Hello,

We sell equipment to owners of private pools and want a corded pool cleaning robot of our own. It should clean the floor, the walls and the waterline of pools up to 10 m long and 2 m deep. The water is chlorinated and reaches 32 °C, and owners leave the robot on the coping in the sun. We plan 20,000 a year, as a middle-priced product.

It has to move 15 m³ of water an hour and cover at least 10 m a minute on the floor. It should hold 3 litres of dirt, up to 1 kg wet, and keep back sand from 0.15 mm upward. Owners must be able to empty it from above without turning it over. The open lid must stand a careless push of 20 N at its edge.

Without its cable it should fit within 430 x 430 mm and 220 mm of height with the lid shut, and weigh no more than 6.5 kg dry. People lift it out while it is still full of water, so allow 140 N on the handhold. Some will haul it out by the cable, so allow the same there.

We supply the poolside converter (29 V, 150 W at most) and the two-core floating cable, which is 13 mm thick. Everything electrical in the water must meet IP68. If something jams the robot, it must stop itself within 5 seconds.

Our maker moulds plastics and assembles by hand at benches. He has no two-material moulding. Our repairers have ordinary screwdrivers and must be able to reach the drives and the pump.

Please send us a design.

Regards,
Product management

---

**What the pool asks**

The hardest places are the wall and the lift out of the water. On the wall only the pump presses the robot to the tiles, so it must be nearly weightless in water. Out of the water, 140 N is 5.75 kg of robot and about 8.5 kg of trapped water.

At 2 m depth the water presses with 0.02 MPa on anything sealed. The converter's 150 W must feed the pump, both drives and a lamp.

**Layout and what loses**

| Choice | Taken | Alternative | Why it loses |
|---|---|---|---|
| Running gear | Two tracks, 338 mm between centres | Four wheels | All four need a drive to pull on a wall, and the 226 mm between axles has no support over a ridge |
| Drive | Pinion in a ring gear inside the wheel | Wheel on the gearhead's shaft | A peak track pull of 100 N, 57 mm out from the gearhead's face, bends the shaft and its seals with 5.7 N·m |
| Brushes | Split in the middle, each half turned by its own track | One roller across | The tracks run at different speeds in a turn and would fight through it |
| Electrics | One sealed box for three motors and the board | A pod for each | Every lead between pods adds two glands |
| Outlet | Straight up | To the rear | A rear jet does not press the robot to the wall |

The filter sits behind the pump, under a lid hinged ahead of the middle. The inlet is in the floor below it. Over tracks and brush fins the robot is 375 x 389 mm, and it is 198 mm high.

**Water path and grip on the wall**

Water enters through the floor, lifts a sprung flap, passes the mesh and leaves through a three-bladed impeller of 61 mm. The blades have a lead of 60 mm, so at 2,800 rpm they advance 2.8 m/s. The flow needs 1.4 m/s: 0.00417 m³/s over about 3,000 mm². The difference is left for slip.

Thrust is 4.17 kg/s x 1.4 m/s, or about 6 N. Two foam floats leave the robot an estimated 3 to 4 N heavy in water, so holding the wall takes a friction coefficient of 0.5 to 0.7. Suction under the body helps, but I do not count on it.

The basket holds about 3.5 litres. Its mesh has openings of 0.1 mm. Soft flaps outside the side walls are drawn shut by the pump and let the water out when the robot is lifted.

**Tracks and drives**

- **Speed:** 4,750 rpm / 36 x 14/50 gives 37 rpm at the wheel. Its 29 teeth at 10.45 mm make 303 mm a turn, or 11.2 m a minute.
- **Torque:** 15 W at 4,750 rpm is 0.030 N·m. Through 36:1 and 50/14, at 70% efficiency, that is 2.7 N·m, and I rate the wheel at 2 N·m. At a pitch radius of 48.2 mm this pulls 41 N a track. Two brushes at an allowance of 0.3 N·m each take 18 N of it.
- **Bearings:** At rated torque the teeth push with 57 N. The pinion overhangs its bush, which therefore takes about 74 N (57 x 48/37). The wheel runs on an acetal bush, keyed to a stub on the chassis, so the chassis does not wear.
- **Track:** It is a plain loop, moulded 1.2% short in place of a tensioner. It pulls on each end wheel with 39 N. The top run wraps the drive wheel by only 32 degrees, or two to three teeth. A chassis shoe 0.8 mm above the tread keeps the 3 mm teeth from jumping there.

**Keeping the motors dry**

The box has 3 mm polycarbonate walls. Its floor spans about 74 mm, so the stress at 2 m is 0.75 x 0.02 x (74/3)² = 9 MPa. A 3 mm O-ring in a 2.35 mm groove is squeezed by 22%, under 14 screws. Each shaft passes two lip seals.

The pump motor stands in a turret surrounded by water. It is potted to the wall, which passes heat at about 1.5 K/W (3 mm over 0.2 W/m·K and 0.010 m²). An allowance of 24 W of loss raises it 36 K, to 68 °C in the warmest water. Its cut-out is at 105 °C.

**Lifting by hand or by cable**

The handle is screwed to the frame and, through its skirt, to two lugs on the chassis. If these two take the whole lift, each carries 70 N. A split collar bites 0.8 mm into the cable's jacket, and its flange bears under the top cover. The cover's step bears under the frame's lip, so the gland takes no pull.

**Materials and processes at 20,000 a year**

This volume pays for moulds. With no two-material moulding, the soft brushes are separate sleeves stretched over their tubes.

| Pieces | Material | Process | What it asks of the shape |
|---|---|---|---|
| Frame, handle, top cover, outlet plate, side covers | ASA, for the sun | Injection moulding | 0.7° draft, slides for cross holes |
| Chassis, deck, latch tray, duct, bearing housings, hubs | ABS | Injection moulding | Walls near 2.5 mm; three slides in the chassis |
| Motor box, its cover, drive housings, lid, blade, grip | PC | Injection moulding | Wider screw pilots in the box, its cover and the lid, against cracking; the grip's 2.3 mm holes must still go to 2.5 mm |
| Wheels, impeller, hinge arms | PP-GF30 | Injection moulding | Ribs in place of thick sections |
| Pinions, wheel bushes and caps, button, catch, plungers, collar, knob | Acetal | Injection moulding | Drafted sockets and bores |
| Basket, inlet flap | PP | Injection moulding | Four slides for the windows |
| Mesh | Woven PP fabric | Die cutting, hot-bar weld | Same polymer as the basket |
| Tracks; brush sleeves | TPU; TPE | Moulding | Soft fins strip out of the mould |
| Floats | Closed-cell foam | Moulding | Drafted holes for their posts |
| Scraper; drain flaps | EPDM; silicone | Die cutting | Flat outlines |
| Roller shafts | Stainless 316 | Turning, milling | One 8 mm bar size |
| Roller tubes | ABS | Sawn from extruded tube | Plain ends |
| Springs | Stainless 304 and 301 | Coiling | Pegs, tubes or pins to seat them |
| Control board | FR4 | Reflow soldering; plug headers soldered by hand | All parts on one side |

Motors with gearheads, seals, O-rings, plain bushes, glands, lamp, plugs, pins and screws are bought.

**Wiring and stopping**

The cable enters the box through an M20 gland. Plugged leads run from one board to the motors, the lamp and a leak probe. The lamp's lead leaves through an M12 gland. Each motor's current is read on the board, and a track overloaded for 4 seconds stops all three motors. A jammed pump would go on drawing its limit of 4.7 A, so 4 seconds at that limit stop all three as well.

At rated load the demand is 24 V x (3.6 + 0.8 + 0.8) A plus 1.7 W for the lamp, or 127 W. At their current limits the motors would ask for 24 V x (4.7 + 1.4 + 1.4) A, or 180 W. The controller therefore shortens the pump's pulses to hold the supply to 5 A, which is 145 W at 29 V, whatever the floating cable loses.

**Building and opening it**

1. Fit seals, motors and board. Plug in the leads with the cover beside the box, then close it. Add duct, impeller and collar.
2. Lower the unit into the chassis. Fit the pinions first, so that they line it up, and then its screws.
3. Slide the bearing housings with their rollers up into their slots. Add wheels, tracks and side covers.
4. Build the top aside, lower it over the cable and drive six screws through the skirt.

Those six screws open the body again. The pump motor is replaced together with its potted cover.

**Check against the brief**

| Target | Verdict |
|---|---|
| 430 x 430 x 220 mm | Met: 375 x 389 x 198 mm |
| 6.5 kg dry | Met: 5.75 kg |
| 20,000 a year | Moulds suit it; bench time is not shown, and 108 screws a robot have to be timed |
| Middle price | Not costed; moulds, bought parts and bench time have to be priced |
| Pools 10 m long | The far floor takes 12 m of the 18 m cable; the pool's width and the converter's place are to be asked |
| 15 m³/h | To be tested |
| 10 m a minute | Not shown: 11.2 with 24 V at the motors, but their pulses end at 83% of the supply, so the floating cable's loss slows them. It has to be worked out from the core size, and the gearing quickened if less than 10 is left |
| 3 litres, 1 kg | Volume met, about 3.5 litres; lifting the full basket by its grip, 46 N, is to be tested |
| Sand from 0.15 mm | Missed in part: the mesh stops it, but the joint round the inlet has a gap of 0.3 mm, the deck's notches leave about 1 mm beside the hinge arms, the deck's edge stands 0.3 mm off the top cover, and the lid's baffle 0.2 mm above the basket's rim. Before release, soft EPDM lips must close all four; their squeeze has to be worked out so that the basket still seats and the lid still shuts |
| Emptied from above | Met: the basket lifts straight out, about 1 mm clear of the open lid's arms |
| 20 N on the open lid | To be tested, warm from the sun: a push at a corner would put 66 MPa into one arm with a plain 3.6 mm foot (20 N x 147 mm / 44.7 mm³), more than PP-GF30 bears in that heat. Two 4 mm ribs on the foot, side walls of 3.5 mm and a stop bar of 5.5 mm keep it to about 35 MPa, or half of that in each arm for a push in the middle. At 70 °C the material bears roughly 45 MPa, so the margin is small |
| 140 N on handle and on cable | To be tested, above all the collar's bite |
| 29 V, 150 W | To be tested: 127 W at rated load, before the losses in the floating cable; all motors at their current limits would ask for 180 W, so the controller holds the supply to 5 A, or 145 W |
| IP68 at 2 m | To be tested |
| Stop within 5 s | Set to 4 s for the tracks and for the pump, to be tested |
| Walls and waterline | To be tested, for the grip worked out above; at the waterline every 0.1 litre out of the water adds 1 N, which has to be worked out and may need foam moved rearward |
| Chlorinated water, 32 °C, sun | To be tested; the springs are the grades most at risk from chlorine and should change to 316, and the lid's PC must be UV-stabilised |
| Screwdriver repair | Met, if the box cover is one spare with its pump motor, glands and cable tail; moving the cable to a new cover takes a spanner |

The model does not have the four EPDM lips yet.

Two more faults stay open, beside one trade-off. The tracks have no cords, so peak pull stretches the tight run by about 6% (1.2% x 100/19.5), or 0.6 mm a tooth; cords or a stiffer TPU must keep it in mesh. A jammed rear brush can take the full track pull, 4.3 N·m, which its ABS hubs and the idler would not stand; whether the slack track jumps a tooth first is to be tested. They need metal-lined sockets, or the tracks' 1.4 A limit must come down. The bearing housings hang 8 mm above the floor, while the chassis floor clears it by 14 mm.

design.py (build123d, millimetres) builds the pieces and their assembly, and ends with product, the parts list, where each made piece names the folder of its shop programs. Its other words: bodies: what moves as one, the first standing still; joins: how the copies of a body hold; joints: a tree, each at 0 in the pose drawn; stops: copies that meet at the end of a range; couples: gears, screws, belts and cables; followers: pushed along until they touch; rolls: how it runs on the floor; springs: their two ends; cables: drawn only; order: each copy with the way it comes from, and how far; show: about six seconds of the product at work; along: threaded on before the wire is fixed; carries: the load of its use; yearly: how many are made in a year; spec: the ratings, loads, sizes and flows of such a product; drives: what moves each axis; tools: tool points with their payload. Part 1 of 3:

FILE: design.py
"""Corded, tracked pool cleaner with a top-loading filter basket. x runs across, +y toward the handle, z up; the lid stands open."""

import functools
import math

from build123d import *


WALL = 2.5
DRAFT = 0.7  # degrees
PILOT, PC_PILOT = 0.8, 0.85  # of a thread-forming screw's diameter; polycarbonate takes the wider hole
CUT, KEEP, ASIDE = Mode.SUBTRACT, Mode.INTERSECT, Mode.PRIVATE
SIDES = (-1, 1)

# Body in plan: straight sides, bowed ends, round corners. An inset is measured inward from this outline.
BODY_Y, HALF_WIDTH, HALF_LENGTH, BOW, CORNER = 11.5, 175, 178, 850, 59

# Frame and handle
BAND, FRAME_WALL, RIM_Z, SKIRT_Z = 31, 3, 178, 114
SHOULDER_RADII, SHOULDER_ANGLES = (60, 28), (14, 32, 89)
SEAM_X = 68
BOSS_INSET, BOSS_Z = 18, 156
EAR_Z, HANDLE_EAR_Z = BOSS_Z - WALL, BOSS_Z - 3.5
REBATE, LEDGE_TOP = 1.5, SKIRT_Z + 3  # the skirt stands on the chassis's ledge
SKIRT_SCREWS_Y, SKIRT_SCREW_X, SKIRT_SCREW_Z = (-67, 100), 45, 122.5  # two on each side and two in front open the body
BOSS_X = HALF_WIDTH - BOSS_INSET
VENTS_X, VENT_Y = (-41.5, 0, 41.5), 168
DIMPLE_AT, DIMPLE_D = (38, -147.6), 7
GRIP_Z = 160

# Domed top, shared by cover and lid
DOME_INSET, CROWN, CROWN_RUN, CROWN_POWER = 31.5, 20, 125, 2.7
COVER_EDGE, LID_EDGE, LID_LIP, DECK_Z = 36.5, 34, 35.5, 172
RECESS_FLOOR = 140
OUTLET_Y, PLATE_X, PLATE_Y, PLATE_R, POCKET_Z = 74.5, 54, 34, 10, 186
GRILLE_D, CELL_PITCH, CELL = 62, 11.5, 10
PLATEAU_X, PLATEAU_W, NOTCH_AT, NOTCH_D = (48, 90), 66, (-51, 53), 10
STEP_INSET, STEP_X, LIP_Z = 28.4, 88, DECK_Z + 0.2  # the cover's skirt steps out under the frame's lip
TABS_Y = (-15, 15)
KNOB_X, KNOB_D, KNOB_Z = -42, 17, 194.2
COIN_SLOT, KNOB_H = (13, 2.6, 2), 3.2  # length, width and depth of a slot for any euro coin
COLLAR_AT, COLLAR_D, COLLAR_Z, COLLAR_H, CABLE_D = (108, 112.5), 39, 177, 13, 13
COLLAR_FLANGE, COLLAR_SCREW, COLLAR_BITE = 46, (11.5, 3.2), 0.8  # two ribs bite that far into the cable's jacket

# Lid
HINGE_Y, HINGE_Z, LID_OPEN = 68, 173, 92  # it opens past its dead centre
ARM_X, ARM_W, ARM_RADII = 116, 24, (36.5, 45)
ARM_SCREWS, ARM_SEAT, ARM_FOOT = (56, 68), 3.4, 3.6  # from the hinge, along the lid and above it
GUSSET_Y, BAFFLE_Y = -8.5, -115
BLADE_X, BLADE_Y, BLADE_SCREWS = 86, -107, ((-56, -100), (56, -100))
TONGUE_X, TONGUE_Y, TONGUE_Z = 15, -130, 163

# Latch
BUTTON_Y, BUTTON_SIZE, BUTTON_TRAVEL = -152.5, (48, 12.6), 3
PLUNGER_X, PLUNGER_Y, PLUNGER_D, PLUNGER_TRAVEL = 37, -127.3, 13, 4
TRAY_Z, TRAY_SCREWS = 144, ((-54, -128), (54, -128))
CATCH_X, CATCH_FRONT, CATCH_BACK, CATCH_SPRING_Z = 18.5, -122, -157, 152.5
SPRING_SEATS = (-141, -124.7)
BUTTON_GUIDE_X, BUTTON_GUIDE, BUTTON_SEAT = 8, (2.2, 10.4), 163  # two blades guide the button in the tray, and its spring stands between them

# Basket: half width, front and rear of the inside, at floor and mouth
BASKET_Z, BASKET_WALL = 28, 2
BASKET_FLOOR, BASKET_MOUTH, BASKET_CORNERS, BASKET_RIM = (120.5, 6.5, -69.3), (126.3, 16.3, -111.2), (3, 14), 6.5
WINDOW_ROWS, MESH = ((38, 88), (97, 158)), 0.5
INLET_X, INLET_Y, THROAT_Z = 68.5, (-52, -24.5), 46
FLAP_X, FLAP_FRONT, FLAP_AXIS, FLAP_OPEN, FLAP_TABS = 72, -21.5, (-58.5, 48), 70, (-39, 39)
FLAP_PIN_HOLE = 1.92
FLAP_COIL_X, FLAP_COIL_R, FLAP_WIRE, FLAP_PITCH, FLAP_TURNS = -69, 1.9, 0.5, 0.7, 6
FLAP_LEGS = ((-60, 11.8), (-11, 11.4))  # slope and length of the fixed and the moving leg
FLAP_WIND = 360 * FLAP_TURNS + 180 + FLAP_LEGS[0][0] - FLAP_LEGS[1][0]
FLAP_COIL_L = FLAP_PITCH * FLAP_WIND / 360
BAIL_Y, BAIL_X, BAIL_W, BAIL_TOP, BAIL_SOCKET = -36.5, 82.6, 18, 122, (9.3, 20.4, 27)

# Tracks: toothed inside, over idler, drive wheel and front pulley
TRACK_X, TRACK_W, TRACK_BAND, TREAD, RIDGE_PITCH = 169, 37, 3.5, 3, 2.7
TOOTH_PITCH, TRACK_TEETH, TOOTH_W, TOOTH_H = 10.45, 80, 20, 3  # the pitch holds in the middle of the band, about which it bends
TRACK_SHORT = 2.5  # moulded, and drawn, that much short at each end: stretched on by 1.2%, it pulls with 39 N
WHEEL_TEETH = {"rear": 26, "drive": 29, "front": 16}
PITCH_R = {k: n * TOOTH_PITCH / math.tau for k, n in WHEEL_TEETH.items()}
WHEEL_R = {k: r - TRACK_BAND / 2 for k, r in PITCH_R.items()}
AXLE = {"rear": (-137, WHEEL_R["rear"] + TRACK_BAND + TREAD), "drive": (89, WHEEL_R["drive"] + TRACK_BAND + TREAD), "front": (166, 35)}
GUARD_Y, GUARD_GAP = (54, 121), 0.8  # a shoe over the drive wheel leaves the teeth no room to jump
WHEEL_X, RIM_START, RIM_END = 149.5, 6.8, 28.5
MODULE, RING_TEETH, PINION_TEETH, BACKLASH = 1.5, 50, 14, 0.3
PINION_AT = (AXLE["drive"][0] - MODULE * (RING_TEETH - PINION_TEETH) / 2, AXLE["drive"][1])
JOURNAL_D, JOURNAL_SEAT, JOURNAL_L, JOURNAL_X = 16, 18, 5, 147.3  # the pinion runs in a flanged bush in the chassis wall
JOURNAL_PLAY = 0.25  # off the pinion's neck, since the bush closes as it is pressed in and swells in water
STUB_D, STUB_X, STUB_L, CAP_DEPTH, CAP_FLOOR = 20, 147.5, 31, 11.5, 2
SIDE_COVER_X, SIDE_COVER_GAP, SIDE_BOSS_X = 180, 0.7, 160
SIDE_SCREWS = ((-50, 64), (13, 64), (-69, 24), (32, 24))

# Brush rollers: each is split in the middle and turns with its own track
SHAFT_D, SHAFT_FLAT, SHAFT_X, SHAFT_L, SOCKET_L, TAP_DEPTH = 8, 3, 5, 160.5, 16, 11
CORE_D, CORE_L, CORE_WALL, HUB_FLANGE = 36, 106, 2, 1.5
BRUSH_X, BRUSH_BORE, FIN_ROWS, FIN_W, FIN_PITCH = (1, 110.5), CORE_D - 1, 12, 19.5, 26
BRUSH_R = {"rear": AXLE["rear"][1] + 1.5, "front": AXLE["front"][1] + 1.1}  # the floor bends each passing fin by that much
BRUSH_PHASE = 270 - 4.5 * 360 / FIN_ROWS  # at rest two rows straddle the floor
DRUM_X, DRUM_R, SLEEVE_ENDS, DRUM_SCREW, CHEEK_X = 125, {"rear": 40, "front": 27}, (-12.7, 23.2), 18, 142.6
STAY_X, STAY_T, SLEEVE_SLOT = 114.5, 2.4, 14.1  # stay and cheek each hold the sleeve closely, over one of its bushes

# Chassis
TUB_X, FLOOR_Z, LEDGE_INSET, ARCH_GAP = 146, 14, REBATE + 0.3, 3
SPIGOT_Z, GUIDE_Z, GUIDE_LEAD = 30, 17.5, 4.5  # ramps under the basket lead it on to the inlet's spigot
DRAIN_Y, DRAIN_Z, DRAIN_SLOTS, DRAIN_BAR = (-52, 15), (18.5, 46), 5, 3
SCRAPER_Y, SCRAPER_X, SCRAPER_Z, SCRAPER_T = -66, 130, (2, 18.5), 1.5  # behind the inlet, and free from the floor down
SCRAPER_TABS, SCRAPER_TAB, CHANNEL_Z = (-114, -38, 38, 114), 14, 20.5

# Sealed motor unit
BOX_X, BOX_Y, BOX_Z, BOX_R, BOX_WALL, BOX_FLANGE = 120, (30, 112), (22, 98), 8, 3, 13.5
BOX_FEET = ((-70, 46), (70, 46), (-70, 98), (70, 98))
PORT_X, PORT_D, PORT_SCREW, GEARHEAD_X, GEARHEAD_PCD, PLANETARY_STAGE = 132, 46, 28.5, 112, 28, 6
SEAL_D, SEAL_W, SEAL_START, SEAL_BOSS, DRIVE_SHAFT_L = 16, 5, 2.3, 13.8, 29
PINION_X = GEARHEAD_X + 14.5
PUMP_Z, PUMP_D, PUMP_L, PUMP_PCD, PUMP_SHAFT_L, FACE_WALL = 140, 56, 80, 36, 40, 3.2
DUCT_Z, DUCT_R, DUCT_SCREW = 156, 31.7, 27
IMPELLER_Z, IMPELLER_R, BLADE_SWEEP, BLADE_RISE = 160, 30.5, 102, 17
GLAND_AT, LAMP_GLAND_AT, LAMP_Y, LAMP_Z, LAMP_SCREW = (101.5, 93.5), (62, 52), 34, 110, 44
BOARD_AT, BOARD_SIZE, BOARD_HOLES, BOARD_T, BOARD_Z = (-73, 71), (80, 70), (35, 30), 1.6, 89
SOCKETS = {"supply": (-25, 27), "pump": (-25, 14), "right": (3, 27), "left": (14, 27), "leak": (25, 27), "lamp": (-25, -29)}  # on the board
COVER_RIBS_X, COVER_RIB_H = (-100, -78, -55, 48, 78), 7.5
PROBE_AT, DESICCANT_AT = (-96, 101), (25, 97)


# ---------------------------------------------------------------- sketches and small features

def lean(height, angle=DRAFT):
    return abs(height) * math.tan(math.radians(angle))


def polar(radius, angle, centre=(0, 0)):
    return centre[0] + radius * math.cos(math.radians(angle)), centre[1] + radius * math.sin(math.radians(angle))


def ring_of(radius, count, start=0, centre=(0, 0)):
    return [polar(radius, start + 360 * k / count, centre) for k in range(count)]


def level(z):
    return Plane.XY.offset(z)


def across(x):
    return Plane.YZ.offset(x)


def facing(y):
    return Plane.XZ.offset(-y)


def pair(shape):
    """A feature and its mirror image on the left side."""
    return [shape, shape.mirror(Plane.YZ)]


def oblong(plane, u0, u1, v0, v1, radius=0):
    with BuildSketch(plane) as sketch:
        with Locations(((u0 + u1) / 2, (v0 + v1) / 2)):
            if radius:
                RectangleRounded(abs(u1 - u0), abs(v1 - v0), radius)
            else:
                Rectangle(abs(u1 - u0), abs(v1 - v0))
    return sketch.sketch


def slots(plane, length, width, spots):
    with BuildSketch(plane) as sketch:
        with Locations(*spots):
            SlotOverall(length, width)
    return sketch.sketch


def discs(plane, d, spots=((0, 0),)):
    with BuildSketch(plane) as sketch:
        with Locations(*spots):
            Circle(d / 2)
    return sketch.sketch


def figure(plane, points, radii=()):
    """A polygon; radii round its corners, one for each point."""
    with BuildSketch(plane) as sketch:
        Polygon(*points, align=None)
        for point, radius in zip(points, radii):
            if radius:
                fillet(sketch.vertices().sort_by_distance((*point, 0))[0], radius)
    return sketch.sketch


def flatted(plane, grow=0):
    """The section of an 8 mm shaft with its flat."""
    with BuildSketch(plane) as sketch:
        Circle(SHAFT_D / 2 + grow)
        with Locations((SHAFT_FLAT + grow + 5, 0)):
            Rectangle(10, 20, mode=CUT)
    return sketch.sketch


def block(x0, x1, y0, y1, z0, z1):
    return Solid.make_box(abs(x1 - x0), abs(y1 - y0), abs(z1 - z0), Plane((min(x0, x1), min(y0, y1), min(z0, z1))))


def turned(points, radii=(), at=(0, 0, 0), arc=360):
    """A profile of (radius, height) points, revolved about an upright axis."""
    with BuildPart() as part:
        revolve(figure(Plane.XZ, points, radii), Axis.Z, arc)
    return Pos(*at) * part.part.solid()


def drafted(sketch, height, angle=DRAFT):
    """A sketch drawn out so that it narrows as it goes; a negative angle widens it."""
    with BuildPart() as part:
        extrude(sketch, amount=height, taper=angle)
    return part.part


def straight(sketch, height):
    return drafted(sketch, height, 0)


def wedge(plane, points, height, angle=DRAFT):
    """A drafted prism with sharp corners on a polygon."""
    turn = math.copysign(1, sum(a[0] * b[1] - b[0] * a[1] for a, b in zip(points, points[1:] + points[:1])))
    far = []
    for a, b, c in zip(points[-1:] + points[:-1], points, points[1:] + points[:1]):
        n, m = (Vector(p[1] - q[1], q[0] - p[0]).normalized() * turn for p, q in ((a, b), (b, c)))
        far.append(Vector(b) + (n + m) * (lean(height, angle) / (1 + n.dot(m))) + Vector(0, 0, height))
    near, far = ([plane.from_local_coords(Vector(p)) for p in end] for end in (points, far))
    walls = [[near[k - 1], near[k], far[k], far[k - 1]] for k in range(len(near))]
    return Solid(Shell([Face(Wire.make_polygon(corners)) for corners in (near, far, *walls)]))


def cones(spots, d, start, end, angle=DRAFT):
    """Drafted pins, d across at start and narrower at end."""
    return [turned([(0, start), (d / 2, start), (d / 2 - lean(end - start, angle), end), (0, end)], at=(*spot, 0)) for spot in spots]


def tubes(spots, d, bore, tip, root):
    """Drafted bosses: d and bore hold at the tip."""
    grow = lean(root - tip)
    return [turned([(bore / 2, tip), (d / 2, tip), (d / 2 + grow, root), (bore / 2 - grow, root)], at=(*spot, 0)) for spot in spots]


def screw_bosses(spots, screw, tip, root, pilot=PILOT):
    """Bosses for thread-forming screws."""
    return tubes(spots, round(2.1 * screw, 1), round(pilot * screw, 1), tip, root)


def holes(spots, d, z0, z1):
    return straight(discs(level(z0), d, spots), z1 - z0)


def outboard(shapes):
    """Features drawn along z with (y, z) spots, laid along x on both sides."""
    return [copy for shape in shapes for copy in pair(Plane.YZ.location * shape)]


# ---------------------------------------------------------------- the skin

def plan(inset, z, corner=None):
    width, length, bow, corner = HALF_WIDTH - inset, HALF_LENGTH - inset, BOW - inset, corner or CORNER - inset
    slant = math.asin((width - corner) / (bow - corner))
    side = length - bow + (bow - corner) * math.cos(slant)
    x, y = bow * math.sin(slant), length - bow + bow * math.cos(slant)
    with BuildSketch(Plane((0, BODY_Y, z))) as sketch:
        with BuildLine():
            for e in (1, -1):
                Line((e * width, -e * side), (e * width, e * side))
                RadiusArc((e * width, e * side), (e * x, e * y), -corner)
                ThreePointArc((e * x, e * y), (0, e * length), (-e * x, e * y))
                RadiusArc((-e * x, e * y), (-e * width, e * side), -corner)
        make_face()
    return sketch.sketch


def plan_prism(inset, z0, z1, angle=DRAFT):
    """The plan, with that inset at z0, narrowing toward z1."""
    return Solid.make_loft([plan(inset, z0).wire(), plan(inset + lean(z1 - z0, angle), z1).wire()], ruled=True)


def on_band(x, end):
    """The two screw bosses at x either side of the middle, under the front (1) or rear (-1) of the frame."""
    bow = BOW - BOSS_INSET
    return [(s * x, BODY_Y + end * (HALF_LENGTH - BOW + math.sqrt(bow**2 - x**2))) for s in SIDES]


def on_sides(y):
    return [(s * BOSS_X, y) for s in SIDES]


HANDLE_SCREWS = on_band(78, 1)
COVER_SCREWS = on_sides(60) + on_band(106, 1)
DECK_SCREWS = on_sides(15) + on_band(106, -1)
SIDE_SEAT, FRONT_SEAT = HALF_WIDTH - 0.2, BODY_Y + HALF_LENGTH - 1.5  # spot faces of the skirt's screws
SKIRT_SIDE_SCREWS = [Plane((s * SIDE_SEAT, y, SKIRT_SCREW_Z), x_dir=(0, 0, 1), z_dir=(s, 0, 0)).location for s in SIDES for y in SKIRT_SCREWS_Y]
SKIRT_FRONT_SCREWS = [Plane((s * SKIRT_SCREW_X, FRONT_SEAT, SKIRT_SCREW_Z), x_dir=(0, 0, 1), z_dir=(0, 1, 0)).location for s in SIDES]


def skirt_holes(places, reach=2):
    """Spot-faced holes through the skirt."""
    return [place * turned([(0, -4), (1.95, -4), (1.95, 0), (3.6, 0), (3.6, reach), (0, reach)]) for place in places]


def rebate():
    return plan_prism(REBATE, LEDGE_TOP, SKIRT_Z - 2, -DRAFT)


def shoulder(depth, inset, bottom, slope):
    """The section under the frame's rounded shoulder, depth below its surface, from inset outward and down to bottom."""
    (large, small), (first, middle, last) = SHOULDER_RADII, SHOULDER_ANGLES
    upper = polar(-large, 90 - first, (HALF_WIDTH - BAND, RIM_Z))
    lower = polar(large - small, 90 - middle, upper)
    start = math.degrees(math.asin((HALF_WIDTH - inset - upper[0]) / (large - depth)))
    a, b, c = (polar(large - depth, 90 - t, upper) for t in (start, (start + middle) / 2, middle))
    d, e = (polar(small - depth, 90 - t, lower) for t in ((middle + last) / 2, last))
    with BuildSketch(facing(BODY_Y)) as sketch:
        with BuildLine():
            ThreePointArc(a, b, c)
            ThreePointArc(c, d, e)
            Polyline(e, (e[0] + lean(e[1] - bottom, 90 - last), bottom), (a[0] + lean(a[1] - bottom, slope), bottom), a)
        make_face()
    return sketch.sketch


def round_body(section):
    """A section carried once round the plan."""
    edges = plan(0, 0).wire().edges()
    side = edges.sort_by(Axis.X)[-1]
    start = side.vertices().sort_by(Axis.Y)[0].Y
    return Solid.sweep(Pos(0, start - BODY_Y, 0) * section.face(), plan(0, 0).wire())


@functools.cache
def band(depth, inset=BAND, bottom=SKIRT_Z, slope=DRAFT):
    return round_body(shoulder(depth, inset, bottom, slope))


def dome_height(run, depth):
    left = 1 - run / CROWN_RUN
    return RIM_Z + CROWN * (1 - left**CROWN_POWER) - depth * math.hypot(1, CROWN * CROWN_POWER / CROWN_RUN * left ** (CROWN_POWER - 1))


@functools.cache
def dome(depth, bottom, skirt=None):
    """The crowned top, depth below its surface, on a drafted skirt down to bottom."""
    skirt = depth if skirt is None else skirt
    corner = CORNER - DOME_INSET - skirt
    runs = [skirt + (112 - skirt) * k / 6 for k in range(7)]
    edge = dome_height(skirt, depth)
    with BuildPart() as part:
        loft([plan(DOME_INSET + run, dome_height(run, depth), corner - (run - skirt) / 10) for run in runs])
        add(plan_prism(DOME_INSET + skirt, edge, bottom, -DRAFT))
    return part.part


def handle_gap(half):
    """The opening in the front of the frame."""
    return wedge(level(RIM_Z + 2), [(-half, 120), (half, 120), (half, 200), (-half, 200)], SKIRT_Z - RIM_Z - 4, -DRAFT)


def button_slot(grow, z):
    return slots(level(z), BUTTON_SIZE[0] + 2 * grow, BUTTON_SIZE[1] + 2 * grow, [(0, BUTTON_Y)])


def make_frame():
    lip = shoulder(0, BAND, SKIRT_Z, DRAFT) - shoulder(FRAME_WALL, BAND - WALL, SKIRT_Z - 1, -DRAFT) - oblong(facing(BODY_Y), 100, HALF_WIDTH - BAND + 5, 100, LIP_Z)
    with BuildPart() as inside:
        add(screw_bosses(HANDLE_SCREWS + COVER_SCREWS + DECK_SCREWS, 3.5, BOSS_Z, RIM_Z))
        extrude(button_slot(2, GRIP_Z), amount=RIM_Z - GRIP_Z, taper=-DRAFT)
        add(band(FRAME_WALL / 2), mode=KEEP)
    with BuildPart() as frame:
        add(round_body(lip))
        add(inside.part)
        extrude(button_slot(0.4, GRIP_Z - 1), amount=20, taper=DRAFT, mode=CUT)
        add([handle_gap(SEAM_X), rebate(), *skirt_holes(SKIRT_SIDE_SCREWS)], mode=CUT)
        add(holes([DIMPLE_AT], DIMPLE_D, DECK_Z, RIM_Z + 1) - band(0.4), mode=CUT)
    return frame.part


def scoop(grow):
    """The rolled edge of the hand recess in the handle."""
    with BuildPart() as part:
        loft([oblong(level(GRIP_Z - 2), -57 - grow, 57 + grow, 120, 152.5 + 1.4 * grow, 7 + grow), oblong(level(RIM_Z), -63.5 - grow, 63.5 + grow, 110, 172.5 + 1.4 * grow, 10 + grow)], ruled=True)
    return part.part


def mouth(part, cutter, above):
    """The edges in which a cutter meets the skin."""
    return [edge for edge in part.edges().filter_by(GeomType.BSPLINE) if min((edge @ 0).Z, (edge @ 1).Z) > above and cutter.distance_to(edge @ 0.5) < 0.01]


def handle_ear():
    y = HANDLE_SCREWS[0][1]
    return [(SEAM_X - 2, y - 9.5), (SEAM_X + 17, y - 9.5), (SEAM_X + 17, y + 9), (SEAM_X - 2, y + 11)]


def make_handle():
    with BuildPart() as hollow:
        add(band(FRAME_WALL, BAND - WALL, SKIRT_Z - 1, -DRAFT))
        add(scoop(WALL), mode=CUT)
        add(block(-100, 100, 100, 172, 100, GRIP_Z))
        add(pair(wedge(level(RIM_Z), [(SEAM_X - 3, 157), (SEAM_X + 9, 157), (SEAM_X + 9, 200), (SEAM_X - 3, 200)], HANDLE_EAR_Z - RIM_Z)), mode=CUT)  # end ribs
    with BuildPart() as handle:
        add(band(0))
        add(handle_gap(SEAM_X - 0.3), mode=KEEP)
        add(scoop(0), mode=CUT)
        fillet(mouth(handle, scoop(0), DECK_Z), 3)
        add(hollow.part, mode=CUT)
        add(pair(straight(figure(level(HANDLE_EAR_Z), handle_ear()), BOSS_Z - HANDLE_EAR_Z)))  # ears
        add([holes(HANDLE_SCREWS, 3.9, HANDLE_EAR_Z, BOSS_Z), rebate(), *skirt_holes(SKIRT_FRONT_SCREWS)], mode=CUT)
        extrude(slots(level(RIM_Z), 5.2, 3.2, [(x, VENT_Y) for x in VENTS_X]), amount=-12, taper=DRAFT, mode=CUT)
    return handle.part


def recess(grow):
    """The hand recess, which runs on under the handle."""
    with BuildPart() as part:
        loft([oblong(level(RECESS_FLOOR - grow), -52 - grow, 52 + grow, 138 - 1.1 * grow, 176 + grow, 13 + grow), oblong(level(200), -66 - grow, 66 + grow, 114 - 1.1 * grow, 178 + grow, 16 + grow)], ruled=True)
    return part.part


def recess_flange():
    # Meets the handle's walls, so that the pump draws no water through the hand recess
    with BuildSketch(level(EAR_Z)) as sketch:
        add(plan(5.6, 0))
        add(oblong(Plane.XY, 3.6 - SEAM_X, SEAM_X - 3.6, 153, 200), mode=KEEP)
        add(plan(DOME_INSET + 1, 0), mode=CUT)
    return straight(sketch.sketch, WALL)


def plate_outline(grow, z):
    return oblong(level(z), -PLATE_X - grow, PLATE_X + grow, OUTLET_Y - PLATE_Y - grow, OUTLET_Y + PLATE_Y + grow, PLATE_R + grow)


def pocket(grow, floor):
    return drafted(plate_outline(0.3 + grow, POCKET_Z - floor), 18, -DRAFT)


def notch(grow):
    """For a fingernail, beside the outlet plate."""
    return cones([NOTCH_AT], NOTCH_D + 2 * grow, POCKET_Z + 6 - grow, 200, -2)[0]


def plateau(depth):
    """The raised oval round the outlet, which runs level across the dome."""
    start, end = PLATEAU_X
    with BuildPart() as part:
        extrude(section(dome(depth, EAR_Z - depth), across(start), mode=ASIDE), amount=end - start + 5, dir=(1, 0, 0))
        extrude(slots(level(190), 2 * (end + 1 - depth), PLATEAU_W + 2 * (1 - depth), [(0, OUTLET_Y)]), amount=10, taper=15, mode=KEEP)
    return pair(part.part)


def cover_step(depth):
    """Shuts the gap to the frame, and passes the cable's pull into its lip."""
    half = STEP_X + depth
    return plan_prism(STEP_INSET + depth, LIP_Z - 1.2 * depth, EAR_Z - depth, -DRAFT) - wedge(level(EAR_Z - 5), [(-half, -200), (half, -200), (half, 200), (-half, 200)], 30, -DRAFT)


def collar_well(grow):
    return cones([COLLAR_AT], COLLAR_D + 2 + 2 * grow, COLLAR_Z - grow, 200, -2)[0]


def ahead_of(y, angle):
    """All that lies in front of a face through y at the deck's height, which leans forward by angle."""
    return straight(figure(across(-200), [(y - lean(42, angle), DECK_Z - 42), (y + lean(38, angle), DECK_Z + 38), (250, DECK_Z + 38), (250, DECK_Z - 42)]), 400)


def ears(spots, inset):
    """Screw ears from a skirt out to the frame's bosses."""
    with BuildPart() as part:
        for x, y in spots:
            inward = (180 if x > 0 else 0) if abs(x) == BOSS_X else (-90 if y > 0 else 90)
            extrude(slots(level(EAR_Z), 32, 11, [Location(polar(10.5, inward, (x, y)), inward)]), amount=WALL)
        add(plan_prism(inset, EAR_Z - 1, BOSS_Z + 1), mode=CUT)
        add(holes(spots, 3.9, EAR_Z, BOSS_Z), mode=CUT)
    return part.part


def tab_windows():
    return [block(PLATE_X - 3, PLATE_X + 4.5, OUTLET_Y + y - 6.5, OUTLET_Y + y + 6.5, POCKET_Z - 4, POCKET_Z + 2.8) for y in TABS_Y]


def cover_notches():
    """Under the rear wall, between the skirts."""
    return [wedge(level(EAR_Z - 1), [(-140, 20), (140, 20), (140, 42), (-140, 42)], DECK_Z - WALL - EAR_Z + 1), block(-46, 46, 20, 42, 160, DECK_Z + 0.2)]


KNOB_AT = (KNOB_X, OUTLET_Y)


def keyhole(z0, z1, length=12):
    return straight(slots(level(z0), length, 4.4, [Location(KNOB_AT, 90)]), z1 - z0)


def hinge_holes(reach):
    # Running holes through both lugs and a wider one through the skirt, drawn along z
    start, end = ARM_X - 20, ARM_X + 20
    return turned([(0, start), (2.11, start), (2.11, ARM_X), (2.2, ARM_X), (2.2, end), (2.5, end), (2.7, 150), (2.7, reach), (0, reach)], at=(HINGE_Y, HINGE_Z, 0))


def make_top_cover():
    with BuildPart() as hollow:
        add([dome(WALL, EAR_Z - 1), cover_step(WALL), *plateau(WALL)])
        add(ahead_of(COVER_EDGE + 2, DRAFT), mode=KEEP)
        add([recess(WALL), pocket(1.7, WALL), notch(1.7), collar_well(WALL)], mode=CUT)
        for x in (ARM_X - ARM_W / 2 - 2.1, ARM_X + ARM_W / 2 + 2.1):  # hinge lugs
            add(pair(wedge(level(196), [(x - 1.7, HINGE_Y - 8), (x + 1.7, HINGE_Y - 8), (x + 1.7, HINGE_Y + 8), (x - 1.7, HINGE_Y + 8)], HINGE_Z - 202)), mode=CUT)
    with BuildPart() as cover:
        add([dome(0, EAR_Z), cover_step(0), *plateau(0)])
        add(ahead_of(COVER_EDGE, DRAFT), mode=KEEP)
        add(hollow.part, mode=CUT)
        add(cover_notches(), mode=CUT)
        add(recess(WALL) & block(-100, 100, 100, 200, 100, BOSS_Z))
        add(recess_flange())
        add([recess(0), pocket(0, 0), notch(0), collar_well(0)], mode=CUT)
        fillet(mouth(cover, recess(0), RIM_Z - 1), 3)
        fillet(mouth(cover, collar_well(0), RIM_Z), 1.5)
        add(pair(block(ARM_X - 12.7, ARM_X + 12.7, HINGE_Y - ARM_RADII[0] + 0.5, COVER_EDGE + 1, DECK_Z - WALL, DECK_Z - 0.2)))  # lips fill the deck's notches behind the arms
        extrude(figure(level(DECK_Z + 0.2), [(-46, COVER_EDGE + 1), (-46, COVER_EDGE - 1), (-39, COVER_EDGE - 6), (39, COVER_EDGE - 6), (46, COVER_EDGE - 1), (46, COVER_EDGE + 1)]), amount=2.2)
        add(ears(COVER_SCREWS, STEP_INSET + 1))
        for s in SIDES:  # the knob's stops
            add(wedge(Plane((*KNOB_AT, POCKET_Z - WALL)), [(s * x, -s * y) for x, y in ((1.5, 2), (2, 1.5), (5, 1.5), (5, 5), (1.5, 5))], -2.9))
        add([holes([(0, OUTLET_Y)], 2 * DUCT_R + 0.6, POCKET_Z - 3, POCKET_Z + 1), keyhole(POCKET_Z - 3, POCKET_Z + 1), *tab_windows()], mode=CUT)
        add(holes([COLLAR_AT], COLLAR_D + 0.8, COLLAR_Z - 3, COLLAR_Z + 1), mode=CUT)
        add(holes(ring_of(COLLAR_FLANGE / 2 - 1.6, 2, 90, COLLAR_AT), 2.8, COLLAR_Z - WALL - 2.2, COLLAR_Z - WALL))  # pins that keep the collar from turning
        add(outboard([hinge_holes(151)]), mode=CUT)
    return cover.part


def honeycomb():
    with BuildSketch(Plane((0, OUTLET_Y, POCKET_Z))) as cells:
        with Locations(*[(i * CELL_PITCH * math.sqrt(3) / 2, (j + i % 2 / 2) * CELL_PITCH) for i in range(-3, 4) for j in range(-3, 4)]):
            RegularPolygon(CELL / 2, 6, major_radius=False)
        Circle(GRILLE_D / 2, mode=KEEP)
    return [cell for cell in cells.sketch.faces() if cell.area > 5]


def make_outlet_plate():
    seat = KNOB_Z - 1.2
    with BuildPart() as hollow:
        extrude(plate_outline(-1.8, POCKET_Z), amount=16, taper=DRAFT)
        add(dome(2.3, EAR_Z), mode=KEEP)
        add(cones([KNOB_AT], KNOB_D + 6.6, 200, seat - 2), mode=CUT)
    with BuildPart() as plate:
        extrude(plate_outline(0, POCKET_Z), amount=16, taper=DRAFT)
        add(dome(0, EAR_Z), mode=KEEP)
        add(hollow.part, mode=CUT)
        extrude(honeycomb(), amount=16, mode=CUT)
        add(turned([(0, seat + 0.7), (5.9, seat + 0.7), (6, seat), (KNOB_D / 2 + 0.3, seat), (KNOB_D / 2 + 0.4, seat + 2.8), (10.3, seat + 2.8), (10.5, 200), (0, 200)], at=(*KNOB_AT, 0)), mode=CUT)
        add(keyhole(POCKET_Z, 200, 11), mode=CUT)
        add([block(PLATE_X - 1, PLATE_X + 3, OUTLET_Y + y - 6, OUTLET_Y + y + 6, POCKET_Z, POCKET_Z + 2.7) for y in TABS_Y])
    return plate.part


KNOB_BAR = POCKET_Z - WALL - 1.55 - KNOB_Z


def make_knob():
    length, width, depth = COIN_SLOT
    with BuildPart() as bar:  # bayonet bar
        extrude(discs(across(-5), 3, [(0, KNOB_BAR)]), amount=10)
        chamfer(bar.edges().filter_by(GeomType.CIRCLE), 0.5)
    with BuildPart() as knob:
        add(turned([(0, KNOB_BAR - 1.8), (1.97, KNOB_BAR - 1.8), (1.97, -0.15), (KNOB_D / 2, 0), (KNOB_D / 2 - 0.1, KNOB_H), (0, KNOB_H)], (0, 0, 0, 0, 1.2)))
        add(bar.part)
        extrude(slots(level(KNOB_H - depth), length, width, [Location((0, 0), 90)]), amount=depth, mode=CUT)
    return knob.part


COLLAR_FOOT, COLLAR_SPLIT = -2 * WALL, 0.1  # the halves meet at their screws only


def collar_layer(z0, z1, angle=DRAFT):
    """What lies between two heights, drafted away from the split."""
    return wedge(Plane((0, 0, 0), x_dir=(1, 0, 0), z_dir=(0, 1, 0)), [(-25, -z0), (25, -z0), (25, -z1), (-25, -z1)], 25, angle)


def make_collar_half():
    # Two screws across the split clamp the halves on the cable; their flange lies under the cover, which takes the pull
    outer, flange, bite, (x, z) = COLLAR_D / 2, COLLAR_FLANGE / 2, CABLE_D / 2 - COLLAR_BITE, COLLAR_SCREW
    on_split = lambda u: Plane((u, 0, z), z_dir=(0, 1, 0)).location
    with BuildPart() as rooms:
        add([collar_layer(COLLAR_FOOT + 2.2, z - 1), collar_layer(z + 1, COLLAR_H - 3.8)])
        add(turned([(0, COLLAR_FOOT), (outer - 2, COLLAR_FOOT), (outer - 2, COLLAR_H - 2), (0, COLLAR_H - 2)], (0, 0, 6.5)), mode=KEEP)
        add([on_split(x) * cones([(0, 0)], 6.2, 0, 20, -DRAFT)[0], on_split(-x) * cones([(0, 0)], 8.4, 0, 20, -DRAFT)[0]], mode=CUT)
    with BuildPart() as half:
        add(turned([(bite, COLLAR_FOOT), (outer, COLLAR_FOOT), (outer, COLLAR_H), (CABLE_D / 2 + 0.3, COLLAR_H), (CABLE_D / 2, z + 2), (bite, z + 2)], (0, 0, 8.5, 3.3)))
        add(turned([(outer - 1, COLLAR_FOOT), (flange, COLLAR_FOOT), (flange, 0), (outer - 1, 0)]) & collar_layer(COLLAR_FOOT - 1, -WALL))
        add(collar_layer(COLLAR_FOOT, COLLAR_H + 1) & block(-25, 25, COLLAR_SPLIT, 25, -10, 20), mode=KEEP)
        add(rooms.part, mode=CUT)
        add([on_split(s * x) * holes([(0, 0)], 6.2, 0, 1) for s in SIDES])
        add([on_split(x) * cones([(0, 0)], 2.4, 0, 13)[0], on_split(-x) * turned([(0, 0), (1.65, 0), (1.65, 2.2), (2.95, 2.2), (3.15, 20), (0, 20)])], mode=CUT)
        add(block(-1.6, 1.6, outer + 0.2, 25, -10, 0), mode=CUT)
    return half.part


# ---------------------------------------------------------------- lid, drawn shut

def tongue_pocket(reach=6):
    return block(2 - TONGUE_X, TONGUE_X - 2, TONGUE_Y - reach, TONGUE_Y + 0.4, DECK_Z - 5.6, DECK_Z - 1.5)


ARM_BOSSES = [(s * ARM_X, HINGE_Y - run) for s in SIDES for run in ARM_SCREWS]


def make_lid():
    with BuildPart() as inside:
        add(screw_bosses(ARM_BOSSES, 2.9, HINGE_Z + ARM_SEAT, 200, PC_PILOT))
        add(screw_bosses(BLADE_SCREWS, 2.9, RIM_Z, 200, PC_PILOT))
        add(pair(wedge(level(RIM_Z + 4), [(PLUNGER_X - 0.9, -133.5), (PLUNGER_X + 0.9, -133.5), (PLUNGER_X + 0.9, PLUNGER_Y + 2), (PLUNGER_X - 0.9, PLUNGER_Y + 2)], DECK_Z - RIM_Z - 4)))  # for the plungers
        add(wedge(level(RIM_Z + 4), [(-TONGUE_X, TONGUE_Y - 1.7), (TONGUE_X, TONGUE_Y - 1.7), (TONGUE_X, TONGUE_Y + 1.7), (-TONGUE_X, TONGUE_Y + 1.7)], TONGUE_Z - RIM_Z - 4))
        for s in SIDES:  # gussets behind the arms' feet
            loft([oblong(level(z), s * ARM_X - half, s * ARM_X + half, GUSSET_Y - thick, GUSSET_Y + thick) for z, half, thick in ((HINGE_Z + 1, ARM_W / 2, 0.7), (200, 55, 1.05))], ruled=True)
        add(wedge(level(LIP_Z), [(-150, BAFFLE_Y - 0.7), (150, BAFFLE_Y - 0.7), (150, BAFFLE_Y + 0.7), (-150, BAFFLE_Y + 0.7)], 26, -DRAFT))  # shuts on the basket's rim, ahead of the latch's holes
        add(dome(WALL / 2, TONGUE_Z - 1), mode=KEEP)
    with BuildPart() as lid:
        add(dome(0, DECK_Z))
        add(dome(WALL, DECK_Z - 1, 2), mode=CUT)
        add(dome(1, DECK_Z - 1) & ahead_of(LID_EDGE, DRAFT), mode=CUT)  # a thin lip closes the gap that the swing needs
        add(ahead_of(LID_LIP, DRAFT), mode=CUT)
        add(inside.part)
        add(tongue_pocket(), mode=CUT)
        extrude(figure(across(-20), [(TONGUE_Y - 2, TONGUE_Z + 2.2), (TONGUE_Y + 0.4, TONGUE_Z - 0.2), (TONGUE_Y - 2, TONGUE_Z - 0.2)]), amount=40, mode=CUT)  # lead-in
    return lid.part


def make_lid_blade():
    with BuildPart() as blade:
        extrude(oblong(level(RIM_Z - 2), -BLADE_X, BLADE_X, BLADE_Y - 1, BLADE_Y + 12, 0.8), amount=2)
        loft([oblong(level(RIM_Z - 2), 1 - BLADE_X, BLADE_X - 1, BLADE_Y - 1, BLADE_Y + 1), oblong(level(DECK_Z - 4), 8 - BLADE_X, BLADE_X - 8, BLADE_Y - 0.8, BLADE_Y + 0.8)], ruled=True)
        add(holes(BLADE_SCREWS, 3.3, RIM_Z - 3, RIM_Z), mode=CUT)
    return blade.part


# The arm is drawn about its hinge, with the lid upright. Its ribs face this way:
ARM_FACE = Plane((0, *polar(52, 135)), x_dir=(1, 0, 0), z_dir=(0, *polar(1, 135)))
ARM_SPOKE = (DECK_Z - WALL - HINGE_Z - 5.5, DECK_Z - WALL - HINGE_Z)  # it stops the open lid under the cover's edge
ARM_TILT = LID_OPEN - 90


def arm_outline(x, thin):
    inner, outer = ARM_RADII[0] + thin, ARM_RADII[1] - thin
    with BuildSketch(across(x)) as sketch:
        Circle(outer)
        Circle(inner, mode=CUT)
        add(oblong(Plane.XY, -60, ARM_SEAT - thin, -20, 60), mode=KEEP)
        add(Rot(0, 0, ARM_TILT) * oblong(Plane.XY, -60, 0, -30, ARM_SPOKE[0] + thin), mode=CUT)
        add(Rot(0, 0, ARM_TILT) * figure(Plane.XY, [(-40, ARM_SPOKE[0] + thin), (-4 - thin, ARM_SPOKE[0] + thin), (0.5 - thin, ARM_SPOKE[1] - thin), (-40, ARM_SPOKE[1] - thin)]))
        add(oblong(Plane.XY, ARM_SEAT - ARM_FOOT + thin, ARM_SEAT - thin, 40, ARM_SCREWS[1] + 6 - thin))
        Polygon((-14, 40), (ARM_SEAT - 1, 40), (ARM_SEAT - 1, 47.5 - 2 * thin), (-14, 42 - 2 * thin), align=None)
        Circle(4.7 - thin)
    return sketch.sketch


def moulded_arm():
    half, floor = ARM_W / 2, ARM_RADII[0] + WALL
    edge, nodes = half - 3.5, (-22, -3, 17)
    with BuildPart() as channel:
        add(wedge(ARM_FACE, [(-edge, -40), (edge, -40), (edge, 60), (-edge, 60)], -45))
        extrude(discs(across(0), 2 * floor), amount=half, both=True, mode=CUT)
        add([block(-half, half, ARM_SEAT - ARM_FOOT + 0.1, 60, 0, 100), Rot(ARM_TILT, 0, 0) * block(-half, half, -70, 0, -40, ARM_SPOKE[0] + WALL)], mode=CUT)
        for low, high in zip(nodes, nodes[1:]):  # crossed ribs
            for s in SIDES:
                add(wedge(ARM_FACE, [(-half, (low + high) / 2 - s * 12 - 0.8), (half, (low + high) / 2 + s * 12 - 0.8), (half, (low + high) / 2 + s * 12 + 0.8), (-half, (low + high) / 2 - s * 12 + 0.8)], -30, -DRAFT), mode=CUT)
        add(wedge(ARM_FACE, [(-0.6, -42), (0.6, -42), (0.6, 36), (-0.6, 36)], -45, -DRAFT), mode=CUT)
    with BuildPart() as arm:
        for s in SIDES:
            loft([arm_outline(0, 0), arm_outline(s * half, lean(half))], ruled=True)
        add(channel.part, mode=CUT)
        add(pair(wedge(facing(ARM_SEAT - 1), [(8, 41), (11.5, 41), (11.5, ARM_SCREWS[1] + 6), (8, ARM_SCREWS[1] + 6)], -5)))  # ribs along the foot, either side of the lid's bosses
        add(outboard(cones([(0, 0)], 3.92, 0, half, -DRAFT)), mode=CUT)
    return arm.part


def make_hinge_arm():
    with BuildPart() as arm:
        add(moulded_arm())
        extrude(discs(facing(ARM_SEAT), 3.3, [(0, run) for run in ARM_SCREWS]), amount=ARM_FOOT, mode=CUT)
    return arm.part


# ---------------------------------------------------------------- basket

def basket_at(z):
    """Half width, front and rear of the basket's inside at a height."""
    share = (z - BASKET_Z) / (DECK_Z - BASKET_Z)
    return [low + (high - low) * share for low, high in zip(BASKET_FLOOR, BASKET_MOUTH)]


def basket_outline(grow, z, like=None):
    x, front, rear = basket_at(z if like is None else like)
    sharp, full = (r + grow for r in BASKET_CORNERS)
    return figure(level(z), [(-x - grow, rear - grow), (x + grow, rear - grow), (x + grow, front + grow), (-x - grow, front + grow)], (full, full, sharp, sharp))


def basket_body(grow, z0, z1):
    return Solid.make_loft([basket_outline(grow, z).wire() for z in (z0, z1)], ruled=True)


def basket_windows():
    """The mesh windows of the rear, front and right wall, as cutters that reach through that wall."""
    found = {"rear": [], "front": [], "end": []}
    for low, high in WINDOW_ROWS:
        (x0, f0, r0), (x1, f1, r1) = basket_at(low), basket_at(high)
        for wall, mid, margin, y, way in (("rear", 48, 16.5, -64, 100), ("front", 50, 10, 3, -60)):
            middle = [(-mid, low), (mid, low), (mid, high), (-mid, high)]
            outer = [(mid + 8, low), (x0 - margin, low), (x1 - margin, high), (mid + 8, high)]
            found[wall] += [straight(figure(facing(y), middle, [2] * 4), way), *pair(straight(figure(facing(y), outer, [2] * 4), way))]
        m0, m1 = (-37 - (z - WINDOW_ROWS[0][0]) / 20 for z in (low, high))
        for points in ([(m0 + 3.3, low), (f0 - 11, low), (f1 - 11, high), (m1 + 3.3, high)], [(r0 + 14.5, low), (m0 - 3.3, low), (m1 - 3.3, high), (r1 + 14.5, high)]):
            found["end"].append(straight(figure(across(118), points, [2] * 4), 50))
    return found


def inlet(grow, z):
    return oblong(level(z), -INLET_X - grow, INLET_X + grow, INLET_Y[0] - grow, INLET_Y[1] + grow, 3 + grow)


BAIL_SCREWS = [(s * BAIL_X, BAIL_Y) for s in SIDES]


def bail_socket(grow, corner):
    x, y = BAIL_SOCKET[0] / 2 + grow, BAIL_SOCKET[1] / 2 + grow
    return oblong(level(BASKET_Z), BAIL_X - x, BAIL_X + x, BAIL_Y - y, BAIL_Y + y, corner)


def guide_ribs():
    """Ramps under the floor, round the inlet."""
    with BuildPart() as rib:
        loft([oblong(level(BASKET_Z - BASKET_WALL), 0, GUIDE_LEAD + 2, -0.9, 0.9), oblong(level(GUIDE_Z), GUIDE_LEAD, GUIDE_LEAD + 1.5, -0.75, 0.75)], ruled=True)
    places = [Location((x, y), 90 * s) for x in (-55, 0, 55) for s, y in zip(SIDES, INLET_Y)] + [Location((s * INLET_X, sum(INLET_Y) / 2), 90 - 90 * s) for s in SIDES]
    return [place * rib.part for place in places]


def make_basket():
    under, (pivot_y, pivot_z) = BASKET_Z - BASKET_WALL, FLAP_AXIS
    with BuildPart() as basket:
        add(basket_body(BASKET_WALL, under, DECK_Z - 1))
        extrude(basket_outline(BASKET_RIM, DECK_Z), amount=-WALL)
        add(basket_body(0, BASKET_Z, DECK_Z + 1), mode=CUT)
        add(pair(block(ARM_X - 13, ARM_X + 13, 20, 30, DECK_Z - 4, DECK_Z)), mode=CUT)  # room for the hinge arms
        windows = basket_windows()
        add(windows["rear"] + windows["front"] + [cutter for window in windows["end"] for cutter in pair(window)], mode=CUT)
        extrude(inlet(BASKET_WALL, BASKET_Z), amount=THROAT_Z - BASKET_Z, taper=DRAFT)
        extrude(inlet(0, under), amount=THROAT_Z - under, taper=DRAFT, mode=CUT)
        add(pair(drafted(oblong(level(BASKET_Z), 70, 73.5, pivot_y - 3.8, pivot_y + 3.3, 1), pivot_z + 3.5 - BASKET_Z)))  # the flap's lugs
        add(outboard([holes([FLAP_AXIS], FLAP_PIN_HOLE, 69, 75)]), mode=CUT)
        for x in FLAP_TABS:  # the flap's stops
            extrude(oblong(level(BASKET_Z), x - 1, x + 1, pivot_y + 0.45, INLET_Y[0] - 1), amount=pivot_z - 4 - BASKET_Z, taper=DRAFT)
        pads = drafted(oblong(level(BASKET_Z), BAIL_X - 5.5, BAIL_X + 4, BAIL_Y - 14, BAIL_Y + 14, 1.5), 9)
        add(pair(drafted(bail_socket(2.1, 4), BAIL_SOCKET[2]) + pads - drafted(bail_socket(0, 1.5), BAIL_SOCKET[2] + 1, -DRAFT)))
        add(holes(BAIL_SCREWS, 3.3, under, BASKET_Z), mode=CUT)
        add(guide_ribs())
        add(cones([(s * 108, y) for s in SIDES for y in (-9.5, -60)], 6.5, BASKET_Z, BASKET_Z + 1, 10))
    return basket.part


def mesh_corners(wall):
    """The corners of a mesh panel on the outside of the rear, front or right wall."""
    corners = []
    for z, ends in ((WINDOW_ROWS[0][0] - 7, (-1, 1)), (WINDOW_ROWS[1][1] + 7, (1, -1))):
        x, front, rear = basket_at(z)
        for e in ends:
            corners.append({"rear": (e * (x - 13), rear - BASKET_WALL, z), "front": (-e * (x - 5), front + BASKET_WALL, z), "end": (x + BASKET_WALL, front - 5 if e > 0 else rear + 12, z)}[wall])
    return [Vector(corner) for corner in corners]


def mesh_plane(wall):
    a, b, c, _ = mesh_corners(wall)
    return Plane(a, x_dir=b - a, z_dir=(b - a).cross(c - b))


def mesh_outline(wall):
    return [tuple(mesh_plane(wall).to_local_coords(corner))[:2] for corner in mesh_corners(wall)]


def mesh_panel(wall):
    with BuildPart() as panel:
        extrude(figure(Plane.XY, mesh_outline(wall), [2] * 4), amount=MESH)
    return panel.part


def make_rear_mesh():
    return mesh_panel("rear")


def make_front_mesh():
    return mesh_panel("front")


def make_end_mesh():
    return mesh_panel("end")


def end_mesh_place(side):
    plane = mesh_plane("end")
    if side > 0:
        return plane.location
    flip = lambda v: Vector(-v.X, v.Y, v.Z)
    return Plane(flip(plane.origin + plane.z_dir * MESH), x_dir=flip(plane.x_dir), z_dir=-flip(plane.z_dir)).location


FLAP_KNUCKLES = ((-63.2, -55.5), (69.7, 55.5))


def flap_bore(end, inner):
    return drafted(discs(across(end), 2.5), inner - end + math.copysign(0.2, end))


def make_inlet_flap():
    """Drawn about its hinge line."""
    front, under, (left, _), (right, _) = FLAP_FRONT - FLAP_AXIS[0], THROAT_Z - FLAP_AXIS[1], *FLAP_KNUCKLES
    with BuildPart() as flap:
        extrude(figure(level(under), [(left, 0), (right, 0), (right, 5.2), (FLAP_X, 5.2), (FLAP_X, front), (-FLAP_X, front), (-FLAP_X, 5.2), (left, 5.2)], (0, 0, 0, 0, 2, 2)), amount=1.5)
        add([block(x - 0.5, x + 0.5, 4.2, front - 0.5, under + 1, under + 2.5) for x in (11.6 * k for k in range(-5, 6))])
        add([block(-62, 62, y - 0.5, y + 0.5, under + 1, under + 2.5) for y in (4.2, front - 0.5)])
        extrude(figure(across(-57), [(-1.7, under), (1.7, under), (1.7, 1.7), (-1.7, 1.7)], (0, 0, 1.6, 1.6)), amount=114)
        add([block(x - 5, x + 5, -5.5, 0, under, under + 1.5) for x in FLAP_TABS])
        for end, inner in FLAP_KNUCKLES:
            extrude(discs(across(end), 4.6), amount=inner - end)
            add(block(end, inner, 0, 2.3, under, 0))
            add(flap_bore(end, inner), mode=CUT)
    return flap.part


def make_flap_spring():
    """Torsion spring, drawn about the flap's hinge line: one leg on the throat, one on the flap."""
    (fixed, fixed_l), (moving, moving_l) = FLAP_LEGS
    with BuildPart() as spring:
        extrude(discs(across(0), 2 * FLAP_COIL_R + FLAP_WIRE), amount=FLAP_COIL_L)
        extrude(discs(across(0), 2 * FLAP_COIL_R - FLAP_WIRE), amount=FLAP_COIL_L, mode=CUT)
        for x, slope, leg, side in ((FLAP_COIL_L, fixed, fixed_l, -90), (0, moving, moving_l, 90)):
            extrude(discs(Plane((x, *polar(FLAP_COIL_R - 0.02, slope + side)), z_dir=(0, *polar(1, slope))), FLAP_WIRE), amount=leg)
    return spring.part


def bail_outline(y, thin):
    def arch(half):
        right = [(BAIL_X + half, BASKET_Z - 1), (BAIL_X + half, 62), (73.5 + half, BAIL_TOP - 1.6 + half)]
        return figure(Plane.XY, right + [(-x, z) for x, z in right[::-1]], (0, 60 + half, 20 + half, 20 + half, 60 + half))

    with BuildSketch(facing(y)) as sketch:
        add(arch(1.6 - thin))
        add(arch(thin - 1.6), mode=CUT)
        for s in SIDES:  # a sole and a shelf fill each socket
            for z in (BASKET_Z - 1, BASKET_Z + BAIL_SOCKET[2] - 3.5):
                half = BAIL_SOCKET[0] / 2 - 0.1 + lean(z - BASKET_Z) - thin
                add(oblong(Plane.XY, s * BAIL_X - half, s * BAIL_X + half, z + thin, z + 3 - thin))
        add(oblong(Plane.XY, -100, 100, 0, BASKET_Z + thin), mode=CUT)
    return sketch.sketch


def bail_holes(start=BASKET_Z - 1):
    return holes([(x, 0) for x, _ in BAIL_SCREWS], 2.3, start, BASKET_Z + 9)

def make_basket_grip():
    with BuildPart() as grip:
        for s in SIDES:
            loft([bail_outline(0, 0), bail_outline(s * BAIL_W / 2, lean(BAIL_W / 2))], ruled=True)
        add(holes([(x, 0) for x, _ in BAIL_SCREWS], 6.1, BASKET_Z, BASKET_Z + 10.5))  # a screw from below holds each foot
        add(bail_holes(), mode=CUT)
    return grip.part


# ---------------------------------------------------------------- deck and latch

PLUNGERS = [(s * PLUNGER_X, PLUNGER_Y) for s in SIDES]
PLUNGER_STOP = 162


def deck_gap():
    """The gap in the deck's skirt, where the latch lies."""
    return wedge(level(EAR_Z - 1), [(-64, -160), (64, -160), (64, -125), (-64, -125)], DECK_Z - WALL - EAR_Z + 1)


def make_deck():
    under = DECK_Z - WALL
    with BuildPart() as deck:
        add(plan_prism(BAND - 3.3, EAR_Z, DECK_Z))
        add([plan_prism(BAND - 3.3 + WALL, EAR_Z - 1, under), deck_gap(), ahead_of(COVER_EDGE - 0.3, DRAFT)], mode=CUT)
        add(ears(DECK_SCREWS, BAND - 2))
        extrude(basket_outline(BASKET_RIM + 2.3, under, DECK_Z), amount=-2.2)  # ledge for the basket's rim
        extrude(basket_outline(4.8, under, DECK_Z), amount=-14, taper=DRAFT)
        add(tubes(PLUNGERS, PLUNGER_D + 4, PLUNGER_D, PLUNGER_STOP, under))
        add(screw_bosses(TRAY_SCREWS, 3.5, TRAY_Z, under))
        add([block(-102, 102, y - 0.8, y + 0.8, DECK_Z - 1, DECK_Z + 0.6) for y in (24.5, 28.5)])
        extrude(basket_outline(BASKET_RIM + 0.4, DECK_Z), amount=-WALL, mode=CUT)
        extrude(basket_outline(2.7, under + 1, DECK_Z), amount=-16, taper=DRAFT, mode=CUT)
        add(cones(PLUNGERS, PLUNGER_D + 0.6, PLUNGER_STOP - 1, DECK_Z + 1), mode=CUT)
        add(block(-TONGUE_X - 0.8, TONGUE_X + 0.8, TONGUE_Y - 3.5, TONGUE_Y + 2.2, under - 1, DECK_Z), mode=CUT)
        add(pair(wedge(level(under - 3), [(ARM_X - 13, 21.6), (ARM_X + 13, 21.6), (ARM_X + 13, 40), (ARM_X - 13, 40)], 7)), mode=CUT)
    return deck.part


BUTTON_Z = GRIP_Z - 2
RAMP = ((-149.5, TRAY_Z + WALL), (CATCH_BACK, TRAY_Z + 10))  # 45 degrees


def button_guides(grow, top, bottom):
    x, y = (size / 2 + grow - lean(DECK_Z - top) for size in BUTTON_GUIDE)
    return pair(wedge(level(top), [(BUTTON_GUIDE_X - x, BUTTON_Y - y), (BUTTON_GUIDE_X + x, BUTTON_Y - y), (BUTTON_GUIDE_X + x, BUTTON_Y + y), (BUTTON_GUIDE_X - x, BUTTON_Y + y)], bottom - top))


def make_button():
    (foot_y, foot_z), (top_y, top_z) = RAMP
    with BuildPart() as hollow:
        extrude(button_slot(-1.8, BUTTON_Z), amount=22, taper=DRAFT)
        add(band(1.4), mode=KEEP)
    with BuildPart() as wedges:
        for s in SIDES:
            add(wedge(level(RIM_Z), [(s * CATCH_X - 1.3, top_y - 1), (s * CATCH_X + 1.3, top_y - 1), (s * CATCH_X + 1.3, BUTTON_Y + 5), (s * CATCH_X - 1.3, BUTTON_Y + 5)], foot_z + 3.5 - RIM_Z))
        extrude(figure(across(-30), [(foot_y, foot_z), (top_y - 3, top_z + 3), (top_y - 3, foot_z)]), amount=60, mode=CUT)
        add(button_guides(0, RIM_Z, TRAY_Z - WALL - 1))
        add(wedge(level(RIM_Z), [(-BUTTON_GUIDE_X, BUTTON_Y - 1), (BUTTON_GUIDE_X, BUTTON_Y - 1), (BUTTON_GUIDE_X, BUTTON_Y + 1), (-BUTTON_GUIDE_X, BUTTON_Y + 1)], BUTTON_SEAT - RIM_Z))
        loft([oblong(level(BUTTON_SEAT), -2.7, 2.7, BUTTON_Y - 0.8, BUTTON_Y + 0.8), oblong(level(BUTTON_SEAT - 4), -2, 2, BUTTON_Y - 0.7, BUTTON_Y + 0.7)], ruled=True)  # spring peg
        add(band(0.4), mode=KEEP)
    with BuildPart() as button:
        extrude(button_slot(0.1, BUTTON_Z), amount=22, taper=DRAFT)
        add(band(-0.6), mode=KEEP)
        add(pair(block(22.5, 27.5, BUTTON_Y - 3, BUTTON_Y + 3, BUTTON_Z, GRIP_Z)))
        add(hollow.part, mode=CUT)
        add(wedges.part)
    return button.part


CATCH_TOP = DECK_Z - WALL - 0.3
CATCH_SIDE = [(CATCH_FRONT, TRAY_Z), (CATCH_FRONT - 0.3, CATCH_TOP), (-139, CATCH_TOP), (-141, RAMP[0][1]), *RAMP, (CATCH_BACK + 0.15, TRAY_Z)]


def make_catch():
    # The button's wedges push it back 3 along its ramps, off the 1.5 by which it holds the lid's tongue
    bar, front = CATCH_TOP - WALL, SPRING_SEATS[1]
    with BuildPart() as catch:
        extrude(figure(across(0), [(CATCH_FRONT - 0.3, TRAY_Z), (CATCH_FRONT, CATCH_TOP), *CATCH_SIDE[2:]]), amount=30, both=True)
        add(pair(straight(figure(facing(-100), [(CATCH_X - 1, TRAY_Z), (CATCH_X + 1, TRAY_Z), (CATCH_X + 1.3, CATCH_TOP), (CATCH_X - 1.3, CATCH_TOP)]), 70)), mode=KEEP)
        add([block(-CATCH_X, CATCH_X, -138.5, TONGUE_Y - 3, bar, CATCH_TOP), block(-CATCH_X, CATCH_X, front + 0.3, CATCH_FRONT - 0.1, bar, CATCH_TOP)])
        add(pair(straight(figure(across(5), [(TONGUE_Y - 4, bar), (TONGUE_Y, bar), (TONGUE_Y, bar + 0.7), (TONGUE_Y - 1.8, CATCH_TOP), (TONGUE_Y - 4, CATCH_TOP)]), 7)))  # noses
        loft([oblong(level(bar), -6, 6, front + 0.3, CATCH_FRONT - 0.1), oblong(level(CATCH_SPRING_Z - 4.5), -5, 5, front, CATCH_FRONT - 0.4)], ruled=True)
        extrude(discs(facing(front + 1), 3.6, [(0, CATCH_SPRING_Z)]), amount=3.5)  # spring peg
    return catch.part


def peg_window():
    back, front = SPRING_SEATS[0] - 0.35, SPRING_SEATS[0] + 3.5
    return wedge(level(TRAY_Z - 4), [(-2.5, back), (2.5, back), (2.5, front), (-2.5, front)], CATCH_SPRING_Z - TRAY_Z + 4)
